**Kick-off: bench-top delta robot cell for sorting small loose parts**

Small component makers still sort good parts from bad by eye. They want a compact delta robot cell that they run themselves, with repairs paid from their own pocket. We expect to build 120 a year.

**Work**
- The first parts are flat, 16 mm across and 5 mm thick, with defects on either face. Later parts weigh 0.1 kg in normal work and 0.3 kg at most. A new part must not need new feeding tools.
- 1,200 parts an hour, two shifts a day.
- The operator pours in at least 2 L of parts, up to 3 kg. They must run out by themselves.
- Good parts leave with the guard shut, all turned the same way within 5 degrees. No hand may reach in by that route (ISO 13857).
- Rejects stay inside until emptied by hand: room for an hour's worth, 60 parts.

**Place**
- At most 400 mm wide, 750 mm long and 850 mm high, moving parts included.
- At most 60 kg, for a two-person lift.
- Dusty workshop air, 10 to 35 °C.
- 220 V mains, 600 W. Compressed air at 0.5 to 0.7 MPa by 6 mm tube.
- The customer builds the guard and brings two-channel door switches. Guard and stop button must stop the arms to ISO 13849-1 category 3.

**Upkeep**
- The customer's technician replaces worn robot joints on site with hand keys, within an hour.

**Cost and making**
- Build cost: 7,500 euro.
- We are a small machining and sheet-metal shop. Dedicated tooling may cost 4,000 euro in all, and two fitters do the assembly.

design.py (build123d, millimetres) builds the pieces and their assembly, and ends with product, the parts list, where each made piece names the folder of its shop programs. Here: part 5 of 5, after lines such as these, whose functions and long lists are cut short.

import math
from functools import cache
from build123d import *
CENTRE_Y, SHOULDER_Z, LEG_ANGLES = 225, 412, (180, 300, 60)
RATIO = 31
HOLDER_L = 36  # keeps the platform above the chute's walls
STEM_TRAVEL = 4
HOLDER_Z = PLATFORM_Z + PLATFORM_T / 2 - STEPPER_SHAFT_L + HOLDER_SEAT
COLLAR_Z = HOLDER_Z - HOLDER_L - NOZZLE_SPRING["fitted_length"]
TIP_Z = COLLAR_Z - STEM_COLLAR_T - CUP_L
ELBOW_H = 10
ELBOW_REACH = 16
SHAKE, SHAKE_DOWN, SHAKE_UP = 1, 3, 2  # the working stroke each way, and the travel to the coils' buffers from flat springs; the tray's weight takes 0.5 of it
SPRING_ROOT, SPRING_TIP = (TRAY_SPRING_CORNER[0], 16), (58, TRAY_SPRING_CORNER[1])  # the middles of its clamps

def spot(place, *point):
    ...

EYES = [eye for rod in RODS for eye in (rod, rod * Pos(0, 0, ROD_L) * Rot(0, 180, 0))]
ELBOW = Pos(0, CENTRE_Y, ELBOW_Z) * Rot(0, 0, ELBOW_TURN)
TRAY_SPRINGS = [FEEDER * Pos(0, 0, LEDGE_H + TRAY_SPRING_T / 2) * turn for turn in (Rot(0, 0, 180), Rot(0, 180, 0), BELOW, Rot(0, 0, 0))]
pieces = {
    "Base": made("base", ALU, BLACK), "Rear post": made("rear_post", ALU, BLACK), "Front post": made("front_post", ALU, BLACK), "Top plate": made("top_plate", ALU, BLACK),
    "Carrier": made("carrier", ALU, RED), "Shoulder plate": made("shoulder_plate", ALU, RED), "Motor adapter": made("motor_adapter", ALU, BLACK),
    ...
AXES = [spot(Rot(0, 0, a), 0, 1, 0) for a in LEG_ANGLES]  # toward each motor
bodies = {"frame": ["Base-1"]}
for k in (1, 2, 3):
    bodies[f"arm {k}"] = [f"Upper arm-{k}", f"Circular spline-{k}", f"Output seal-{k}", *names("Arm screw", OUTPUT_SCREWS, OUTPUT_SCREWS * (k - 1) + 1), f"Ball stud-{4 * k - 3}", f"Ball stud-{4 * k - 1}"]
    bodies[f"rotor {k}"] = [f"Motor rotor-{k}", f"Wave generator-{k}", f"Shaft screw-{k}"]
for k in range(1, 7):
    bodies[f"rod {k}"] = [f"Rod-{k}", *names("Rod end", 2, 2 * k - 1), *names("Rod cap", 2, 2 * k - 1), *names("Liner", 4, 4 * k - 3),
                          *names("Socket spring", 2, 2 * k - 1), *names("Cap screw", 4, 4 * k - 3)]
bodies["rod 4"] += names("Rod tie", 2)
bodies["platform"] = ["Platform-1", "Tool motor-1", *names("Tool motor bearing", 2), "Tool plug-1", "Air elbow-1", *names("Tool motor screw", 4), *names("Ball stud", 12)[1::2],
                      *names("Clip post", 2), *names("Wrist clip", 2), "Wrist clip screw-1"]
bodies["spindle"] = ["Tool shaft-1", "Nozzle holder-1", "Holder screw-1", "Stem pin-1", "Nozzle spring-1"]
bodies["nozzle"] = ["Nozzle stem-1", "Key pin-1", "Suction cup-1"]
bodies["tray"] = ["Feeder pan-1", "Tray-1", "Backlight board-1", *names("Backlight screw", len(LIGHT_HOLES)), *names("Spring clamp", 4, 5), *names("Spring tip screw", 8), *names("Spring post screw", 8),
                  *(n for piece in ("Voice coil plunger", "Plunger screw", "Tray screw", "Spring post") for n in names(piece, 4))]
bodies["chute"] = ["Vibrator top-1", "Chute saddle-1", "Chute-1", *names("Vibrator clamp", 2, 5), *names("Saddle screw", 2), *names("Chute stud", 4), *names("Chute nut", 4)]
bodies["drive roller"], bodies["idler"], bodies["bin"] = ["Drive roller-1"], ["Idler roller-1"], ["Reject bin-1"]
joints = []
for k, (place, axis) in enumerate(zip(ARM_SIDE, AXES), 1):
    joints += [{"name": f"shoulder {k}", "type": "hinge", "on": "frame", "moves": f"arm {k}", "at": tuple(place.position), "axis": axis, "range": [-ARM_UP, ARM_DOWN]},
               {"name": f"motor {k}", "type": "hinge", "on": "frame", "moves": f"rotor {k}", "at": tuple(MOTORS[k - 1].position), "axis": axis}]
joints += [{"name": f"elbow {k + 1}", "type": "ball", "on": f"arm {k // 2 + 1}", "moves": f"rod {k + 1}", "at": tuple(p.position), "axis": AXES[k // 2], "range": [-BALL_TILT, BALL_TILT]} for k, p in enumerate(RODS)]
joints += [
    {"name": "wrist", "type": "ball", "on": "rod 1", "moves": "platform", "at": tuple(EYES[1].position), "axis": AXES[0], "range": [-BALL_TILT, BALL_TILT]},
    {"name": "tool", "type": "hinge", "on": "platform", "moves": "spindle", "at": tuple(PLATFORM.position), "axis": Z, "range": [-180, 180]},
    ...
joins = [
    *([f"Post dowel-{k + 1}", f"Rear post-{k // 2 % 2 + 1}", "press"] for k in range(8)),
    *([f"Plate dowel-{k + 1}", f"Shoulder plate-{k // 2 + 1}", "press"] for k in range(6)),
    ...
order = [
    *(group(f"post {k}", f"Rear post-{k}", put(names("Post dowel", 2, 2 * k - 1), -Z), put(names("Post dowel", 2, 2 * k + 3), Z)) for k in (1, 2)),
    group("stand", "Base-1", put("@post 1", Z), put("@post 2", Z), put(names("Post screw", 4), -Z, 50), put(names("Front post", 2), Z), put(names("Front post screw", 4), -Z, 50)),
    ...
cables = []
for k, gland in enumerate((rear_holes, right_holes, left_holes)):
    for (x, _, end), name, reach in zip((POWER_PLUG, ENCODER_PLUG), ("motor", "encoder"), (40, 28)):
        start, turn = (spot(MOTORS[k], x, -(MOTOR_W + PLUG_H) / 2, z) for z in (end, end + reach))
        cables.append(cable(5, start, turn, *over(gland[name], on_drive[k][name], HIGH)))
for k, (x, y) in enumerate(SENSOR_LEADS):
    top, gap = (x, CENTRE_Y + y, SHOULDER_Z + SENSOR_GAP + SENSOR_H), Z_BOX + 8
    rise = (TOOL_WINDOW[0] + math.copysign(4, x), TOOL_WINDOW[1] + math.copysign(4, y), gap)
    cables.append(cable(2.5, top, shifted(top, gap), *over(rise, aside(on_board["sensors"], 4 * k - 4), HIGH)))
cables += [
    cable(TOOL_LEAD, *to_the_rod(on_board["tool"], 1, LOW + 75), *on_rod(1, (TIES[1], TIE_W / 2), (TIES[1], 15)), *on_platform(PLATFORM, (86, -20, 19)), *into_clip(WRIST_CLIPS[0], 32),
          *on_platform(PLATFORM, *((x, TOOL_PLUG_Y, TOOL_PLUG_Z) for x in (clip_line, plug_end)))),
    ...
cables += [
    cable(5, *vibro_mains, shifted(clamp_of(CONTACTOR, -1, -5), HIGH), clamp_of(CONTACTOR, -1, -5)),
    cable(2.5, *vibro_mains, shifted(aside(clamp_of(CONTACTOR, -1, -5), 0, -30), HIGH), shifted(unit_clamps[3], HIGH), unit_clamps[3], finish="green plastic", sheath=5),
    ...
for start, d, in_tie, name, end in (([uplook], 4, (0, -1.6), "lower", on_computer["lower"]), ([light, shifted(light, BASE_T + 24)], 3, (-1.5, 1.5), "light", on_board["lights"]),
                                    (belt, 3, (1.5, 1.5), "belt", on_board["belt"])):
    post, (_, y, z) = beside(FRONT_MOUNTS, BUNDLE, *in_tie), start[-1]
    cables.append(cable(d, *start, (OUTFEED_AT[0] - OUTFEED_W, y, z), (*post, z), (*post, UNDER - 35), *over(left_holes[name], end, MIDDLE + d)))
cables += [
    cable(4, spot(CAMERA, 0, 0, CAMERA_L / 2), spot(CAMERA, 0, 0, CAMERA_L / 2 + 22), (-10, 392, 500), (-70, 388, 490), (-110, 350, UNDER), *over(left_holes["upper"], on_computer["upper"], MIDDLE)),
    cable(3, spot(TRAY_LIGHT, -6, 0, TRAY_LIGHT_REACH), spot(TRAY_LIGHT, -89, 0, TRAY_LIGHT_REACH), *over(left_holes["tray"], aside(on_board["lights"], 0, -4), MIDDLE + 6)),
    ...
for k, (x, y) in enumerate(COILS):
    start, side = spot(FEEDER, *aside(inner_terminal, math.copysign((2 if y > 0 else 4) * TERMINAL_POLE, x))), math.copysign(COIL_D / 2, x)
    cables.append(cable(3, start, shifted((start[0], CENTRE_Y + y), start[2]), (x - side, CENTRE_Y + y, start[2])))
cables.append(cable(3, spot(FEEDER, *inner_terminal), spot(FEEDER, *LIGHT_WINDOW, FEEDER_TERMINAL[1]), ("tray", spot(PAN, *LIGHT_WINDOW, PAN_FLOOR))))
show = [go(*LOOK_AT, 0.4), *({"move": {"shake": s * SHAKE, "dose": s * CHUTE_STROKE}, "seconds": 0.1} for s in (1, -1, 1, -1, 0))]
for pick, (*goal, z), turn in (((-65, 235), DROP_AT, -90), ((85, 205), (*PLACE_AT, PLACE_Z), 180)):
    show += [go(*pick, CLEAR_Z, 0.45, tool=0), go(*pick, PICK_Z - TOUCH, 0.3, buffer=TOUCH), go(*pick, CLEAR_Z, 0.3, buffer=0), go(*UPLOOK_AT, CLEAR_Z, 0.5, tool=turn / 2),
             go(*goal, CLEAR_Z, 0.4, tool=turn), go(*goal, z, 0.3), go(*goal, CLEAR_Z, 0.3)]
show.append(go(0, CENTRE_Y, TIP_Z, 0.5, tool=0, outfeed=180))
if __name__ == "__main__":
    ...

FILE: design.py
    product = {
        "name": "Compact delta sorting cell",
        "yearly": 120,
        "pieces": pieces,
        "bodies": bodies,
        "joins": joins,
        "joints": joints,
        "loops": [{"type": "ball", "between": [f"rod {k + 1}", "platform"], "at": tuple(EYES[2 * k + 1].position), "axis": AXES[k // 2]} for k in range(1, 6)],
        "couples": [{"follows": f"motor {k}", "drive": f"shoulder {k}", "ratio": RATIO, "between": [f"Wave generator-{k}", f"Circular spline-{k}"], "unit": True} for k in (1, 2, 3)]
        + [{"follows": "idler", "drive": "outfeed", "between": ["Idler roller-1", "Drive roller-1"], "belt": "Conveyor belt-1"}],
        "stops": [{"joint": "buffer", "at": at, "between": ["Nozzle stem-1", "Stem pin-1"]} for at in (0, STEM_TRAVEL)]
        + [{"joint": "shake", "at": at, "between": ["Voice coil plunger-1", f"Voice coil buffer-{k}"]} for k, at in ((1, -SHAKE_DOWN), (2, SHAKE_UP))],
        "springs": [{"copy": "Nozzle spring-1", "from": ["nozzle", [0, CENTRE_Y, COLLAR_Z]], "to": ["spindle", [0, CENTRE_Y, HOLDER_Z - HOLDER_L]]}]
        + [{"copy": f"Tray spring-{k}", "from": ["frame", spot(p, *SPRING_ROOT, 0)], "to": ["tray", spot(p, *SPRING_TIP, 0)]} for k, p in enumerate(TRAY_SPRINGS, 1)],
        "bends": [[f"Vibrator leaf-{k}", other] for k in (1, 2) for other in ("Vibrator top-1", f"Vibrator clamp-{k + 4}")],
        # The motor would give a shoulder 0.32 N m x 31 x 0.7 = 6.9 N m; its drive holds mean and peak to what a reducer of size 14 bears.
        "drives": [*({"joint": f"shoulder {k}", "by": [f"Motor stator-{k}", f"Motor rotor-{k}"], "rated": 4, "peak": 9, "speed": 580, "brake": True} for k in (1, 2, 3)),
                   {"joint": "tool", "by": ["Tool motor-1", "Tool shaft-1"], "rated": 0.02, "peak": 0.02, "speed": 1800},
                   {"joint": "shake", "by": ["Voice coil magnet-1", "Voice coil plunger-1"], "rated": 40, "peak": 100, "speed": 300},
                   {"joint": "dose", "by": ["Vibrator magnet-1", "Vibrator top-1"], "rated": 30, "peak": 60, "speed": 300},
                   {"joint": "outfeed", "by": ["Conveyor motor-1", "Drive roller-1"], "rated": 0.2, "peak": 0.5, "speed": 360}],
        "tools": [{"on": "Suction cup-1", "at": [0, CENTRE_Y, TIP_Z], "payload_kg": 0.3}],  # the most; 0.1 kg is rated, and the cup is changed to suit the part
        "carries": [{"on": ["Hopper slide-1"], "newtons": 30}],  # 3 kg of parts, all on the overhanging slide
        "cables": cables,
        "order": order,
        "show": show,
        "spec": {"grams": 52000, "volts": 220, "watts": 600,
                 "flows": [{"of": "air", "bar": 0.85, "in": [0, CENTRE_Y, TIP_Z + 5], "out": spot(ELBOW, ELBOW_REACH - 2, 0, ELBOW_H), "bore": 1.5}]},  # 0.85 bar below the room's air
    }
